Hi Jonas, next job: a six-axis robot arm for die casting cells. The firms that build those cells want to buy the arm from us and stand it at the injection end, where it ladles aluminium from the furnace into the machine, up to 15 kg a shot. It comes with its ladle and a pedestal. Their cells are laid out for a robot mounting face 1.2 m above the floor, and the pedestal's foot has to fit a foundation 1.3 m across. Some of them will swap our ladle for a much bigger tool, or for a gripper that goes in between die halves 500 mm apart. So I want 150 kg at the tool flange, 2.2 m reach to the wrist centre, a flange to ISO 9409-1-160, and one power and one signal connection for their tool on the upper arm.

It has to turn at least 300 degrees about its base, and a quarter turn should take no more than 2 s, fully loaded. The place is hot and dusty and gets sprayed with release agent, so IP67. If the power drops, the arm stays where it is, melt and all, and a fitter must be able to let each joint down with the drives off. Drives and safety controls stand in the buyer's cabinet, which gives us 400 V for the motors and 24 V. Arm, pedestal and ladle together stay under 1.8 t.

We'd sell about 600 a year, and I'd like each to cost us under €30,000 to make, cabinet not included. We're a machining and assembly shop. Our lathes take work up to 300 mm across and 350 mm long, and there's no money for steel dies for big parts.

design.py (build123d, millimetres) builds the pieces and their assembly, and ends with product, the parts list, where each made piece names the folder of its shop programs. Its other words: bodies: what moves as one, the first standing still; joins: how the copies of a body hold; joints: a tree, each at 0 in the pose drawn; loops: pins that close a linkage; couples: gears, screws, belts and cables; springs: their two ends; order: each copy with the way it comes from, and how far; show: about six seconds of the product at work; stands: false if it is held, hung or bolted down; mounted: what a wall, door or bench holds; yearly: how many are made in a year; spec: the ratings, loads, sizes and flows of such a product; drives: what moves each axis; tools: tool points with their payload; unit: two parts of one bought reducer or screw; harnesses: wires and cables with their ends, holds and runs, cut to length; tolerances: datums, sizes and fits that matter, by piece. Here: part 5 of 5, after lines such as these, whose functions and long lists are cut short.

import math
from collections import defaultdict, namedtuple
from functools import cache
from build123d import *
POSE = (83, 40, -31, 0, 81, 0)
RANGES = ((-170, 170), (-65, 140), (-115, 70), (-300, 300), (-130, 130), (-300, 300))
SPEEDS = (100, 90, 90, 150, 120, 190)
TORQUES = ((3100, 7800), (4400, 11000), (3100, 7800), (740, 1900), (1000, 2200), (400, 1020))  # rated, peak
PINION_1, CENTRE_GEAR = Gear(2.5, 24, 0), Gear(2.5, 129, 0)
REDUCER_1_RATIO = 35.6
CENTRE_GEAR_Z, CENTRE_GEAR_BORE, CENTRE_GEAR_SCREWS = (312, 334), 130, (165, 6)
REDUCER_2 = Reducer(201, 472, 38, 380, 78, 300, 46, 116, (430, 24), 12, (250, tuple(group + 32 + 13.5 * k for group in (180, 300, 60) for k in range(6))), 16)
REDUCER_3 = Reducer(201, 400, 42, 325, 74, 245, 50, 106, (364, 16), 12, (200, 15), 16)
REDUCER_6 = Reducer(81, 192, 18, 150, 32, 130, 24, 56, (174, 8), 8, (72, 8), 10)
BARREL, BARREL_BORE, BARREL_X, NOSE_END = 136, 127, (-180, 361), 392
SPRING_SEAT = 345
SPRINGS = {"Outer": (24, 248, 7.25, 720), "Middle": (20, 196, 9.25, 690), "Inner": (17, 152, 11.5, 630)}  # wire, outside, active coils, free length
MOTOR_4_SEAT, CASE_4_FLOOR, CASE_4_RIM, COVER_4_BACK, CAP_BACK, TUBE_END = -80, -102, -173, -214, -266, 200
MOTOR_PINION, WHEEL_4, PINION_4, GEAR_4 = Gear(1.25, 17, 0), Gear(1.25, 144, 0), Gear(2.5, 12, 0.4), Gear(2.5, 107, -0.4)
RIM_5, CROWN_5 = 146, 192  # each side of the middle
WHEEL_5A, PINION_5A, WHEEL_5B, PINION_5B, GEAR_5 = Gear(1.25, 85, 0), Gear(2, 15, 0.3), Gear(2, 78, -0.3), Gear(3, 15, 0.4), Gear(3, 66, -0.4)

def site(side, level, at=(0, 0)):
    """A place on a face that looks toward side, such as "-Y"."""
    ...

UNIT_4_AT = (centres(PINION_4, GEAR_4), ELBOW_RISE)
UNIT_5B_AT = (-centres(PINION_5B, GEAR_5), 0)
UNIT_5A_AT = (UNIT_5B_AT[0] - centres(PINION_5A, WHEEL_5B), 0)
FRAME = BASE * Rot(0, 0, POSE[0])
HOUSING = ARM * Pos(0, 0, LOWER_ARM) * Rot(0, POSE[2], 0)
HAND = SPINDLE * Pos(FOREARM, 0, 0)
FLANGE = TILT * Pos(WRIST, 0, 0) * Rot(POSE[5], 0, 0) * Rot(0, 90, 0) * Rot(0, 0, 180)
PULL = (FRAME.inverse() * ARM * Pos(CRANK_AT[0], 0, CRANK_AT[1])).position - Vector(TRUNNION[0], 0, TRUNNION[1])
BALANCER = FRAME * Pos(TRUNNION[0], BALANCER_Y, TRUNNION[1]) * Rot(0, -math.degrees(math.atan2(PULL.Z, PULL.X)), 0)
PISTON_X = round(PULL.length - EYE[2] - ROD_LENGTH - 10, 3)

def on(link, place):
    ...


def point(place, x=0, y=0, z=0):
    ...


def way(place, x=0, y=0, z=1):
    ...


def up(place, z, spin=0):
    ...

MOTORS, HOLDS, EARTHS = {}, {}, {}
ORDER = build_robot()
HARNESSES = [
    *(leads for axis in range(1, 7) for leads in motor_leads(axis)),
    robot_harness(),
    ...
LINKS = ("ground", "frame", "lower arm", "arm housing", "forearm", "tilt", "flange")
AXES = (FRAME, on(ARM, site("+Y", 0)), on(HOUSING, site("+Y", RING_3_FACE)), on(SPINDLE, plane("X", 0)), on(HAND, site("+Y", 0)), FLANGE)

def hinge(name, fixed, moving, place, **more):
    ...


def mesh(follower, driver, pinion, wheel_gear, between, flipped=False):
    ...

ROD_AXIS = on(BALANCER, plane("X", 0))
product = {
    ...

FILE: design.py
    "joints": [
        # The controller's ranges. Stops lie 1.4 to 3 degrees beyond them on axes 1, 2, 3 and 5; a fitted ladle takes the last of axis 5.
        *(hinge(f"axis {k + 1}", LINKS[k], LINKS[k + 1], AXES[k], range=[end - POSE[k] for end in RANGES[k]]) for k in range(6)),
        *(hinge(f"rotor {axis}", body, f"rotor {axis}", MOTORS[axis]["place"]) for axis, body in enumerate(("frame", "frame", "arm housing", "arm housing", "forearm", "tilt"), 1)),
        hinge("centre gear", "frame", "centre gear", up(FRAME, CENTRE_GEAR_Z[0])),
        hinge("unit 4", "arm housing", "unit 4", on(HOUSING, site("+X", CASE_4_FLOOR, UNIT_4_AT))),
        hinge("unit 5a", "forearm", "unit 5a", on(HAND, site("+Y", RIM_5, UNIT_5A_AT))),
        hinge("unit 5b", "forearm", "unit 5b", on(HAND, site("+Y", RIM_5, UNIT_5B_AT))),
        hinge("balancer", "frame", "balancer", on(BALANCER, site("+Y", 0))),
        {"name": "balancer rod", "type": "slide", "on": "balancer", "moves": "rod", "at": point(ROD_AXIS, z=NOSE_END), "axis": way(ROD_AXIS)},
    ],
    "loops": [{"between": ["rod", "lower arm"], "at": point(ROD_AXIS, z=PULL.length), "axis": way(AXES[1])}],
    "couples": [
        {"follows": "centre gear", "drive": "axis 1", "ratio": REDUCER_1_RATIO, "between": ["Reducer 1 input-1", "Reducer 1 carrier-1"], "unit": True},
        mesh("rotor 1", "centre gear", PINION_1, CENTRE_GEAR, ["Axis 1 pinion-1", "Centre gear-1"]),
        *({"follows": f"rotor {axis}", "drive": f"axis {axis}", "ratio": ratio, "between": [f"Reducer {axis} input-1", f"Reducer {axis} carrier-1"], "unit": True} for axis, ratio in ((2, REDUCER_2.ratio), (3, -REDUCER_3.ratio), (6, -REDUCER_6.ratio))),
        mesh("unit 4", "axis 4", PINION_4, GEAR_4, ["Axis 4 pinion-1", "Axis 4 gear-1"]),
        mesh("rotor 4", "unit 4", MOTOR_PINION, WHEEL_4, [MOTORS[4]["shaft"], "Axis 4 wheel-1"]),
        mesh("unit 5b", "axis 5", PINION_5B, GEAR_5, ["Second pinion-1", "Axis 5 gear-1"]),
        mesh("unit 5a", "unit 5b", PINION_5A, WHEEL_5B, ["First pinion-1", "Second wheel-1"]),
        mesh("rotor 5", "unit 5a", MOTOR_PINION, WHEEL_5A, [MOTORS[5]["shaft"], "First wheel-1"], flipped=True),
    ],
    "springs": [{"copy": f"{name} spring-1", "from": ["rod", point(ROD_AXIS, z=PISTON_X)], "to": ["balancer", point(ROD_AXIS, z=SPRING_SEAT)]} for name in SPRINGS],
    # The balancer shares the load of axis 2 with its drive.
    "drives": [{"joint": f"axis {k + 1}", "by": [MOTORS[k + 1]["stator"], MOTORS[k + 1]["magnets"]], "rated": TORQUES[k][0], "peak": TORQUES[k][1], "speed": SPEEDS[k], "brake": True} for k in range(6)],
    "tools": [{"on": "Tool disc-1", "at": point(FLANGE), "payload_kg": 150}],
    "harnesses": HARNESSES,
    "order": ORDER,
    "show": [
        {"move": {"axis 1": -120, "axis 2": -15, "axis 3": 5, "axis 5": 10, "axis 6": 90}, "seconds": 1.4},
        {"move": {"axis 2": 28, "axis 3": 12, "axis 5": -65}, "seconds": 1},
        {"move": {"axis 2": -20, "axis 3": 11, "axis 5": 9}, "seconds": 1},
        {"move": {"axis 1": 55, "axis 6": 0}, "seconds": 1.8},
        {"move": {"axis 2": 5, "axis 3": -14, "axis 4": 75}, "seconds": 1},
        {"move": {f"axis {k + 1}": 0 for k in range(6)}, "seconds": 1},
    ],
    "tolerances": {"together": [["Tilt housing", "Axis 5 hub"]]},
    "stands": False,
    "mounted": ["Pedestal foot-1"],
    "spec": {"grams": 1345000, "ip": 67},
}
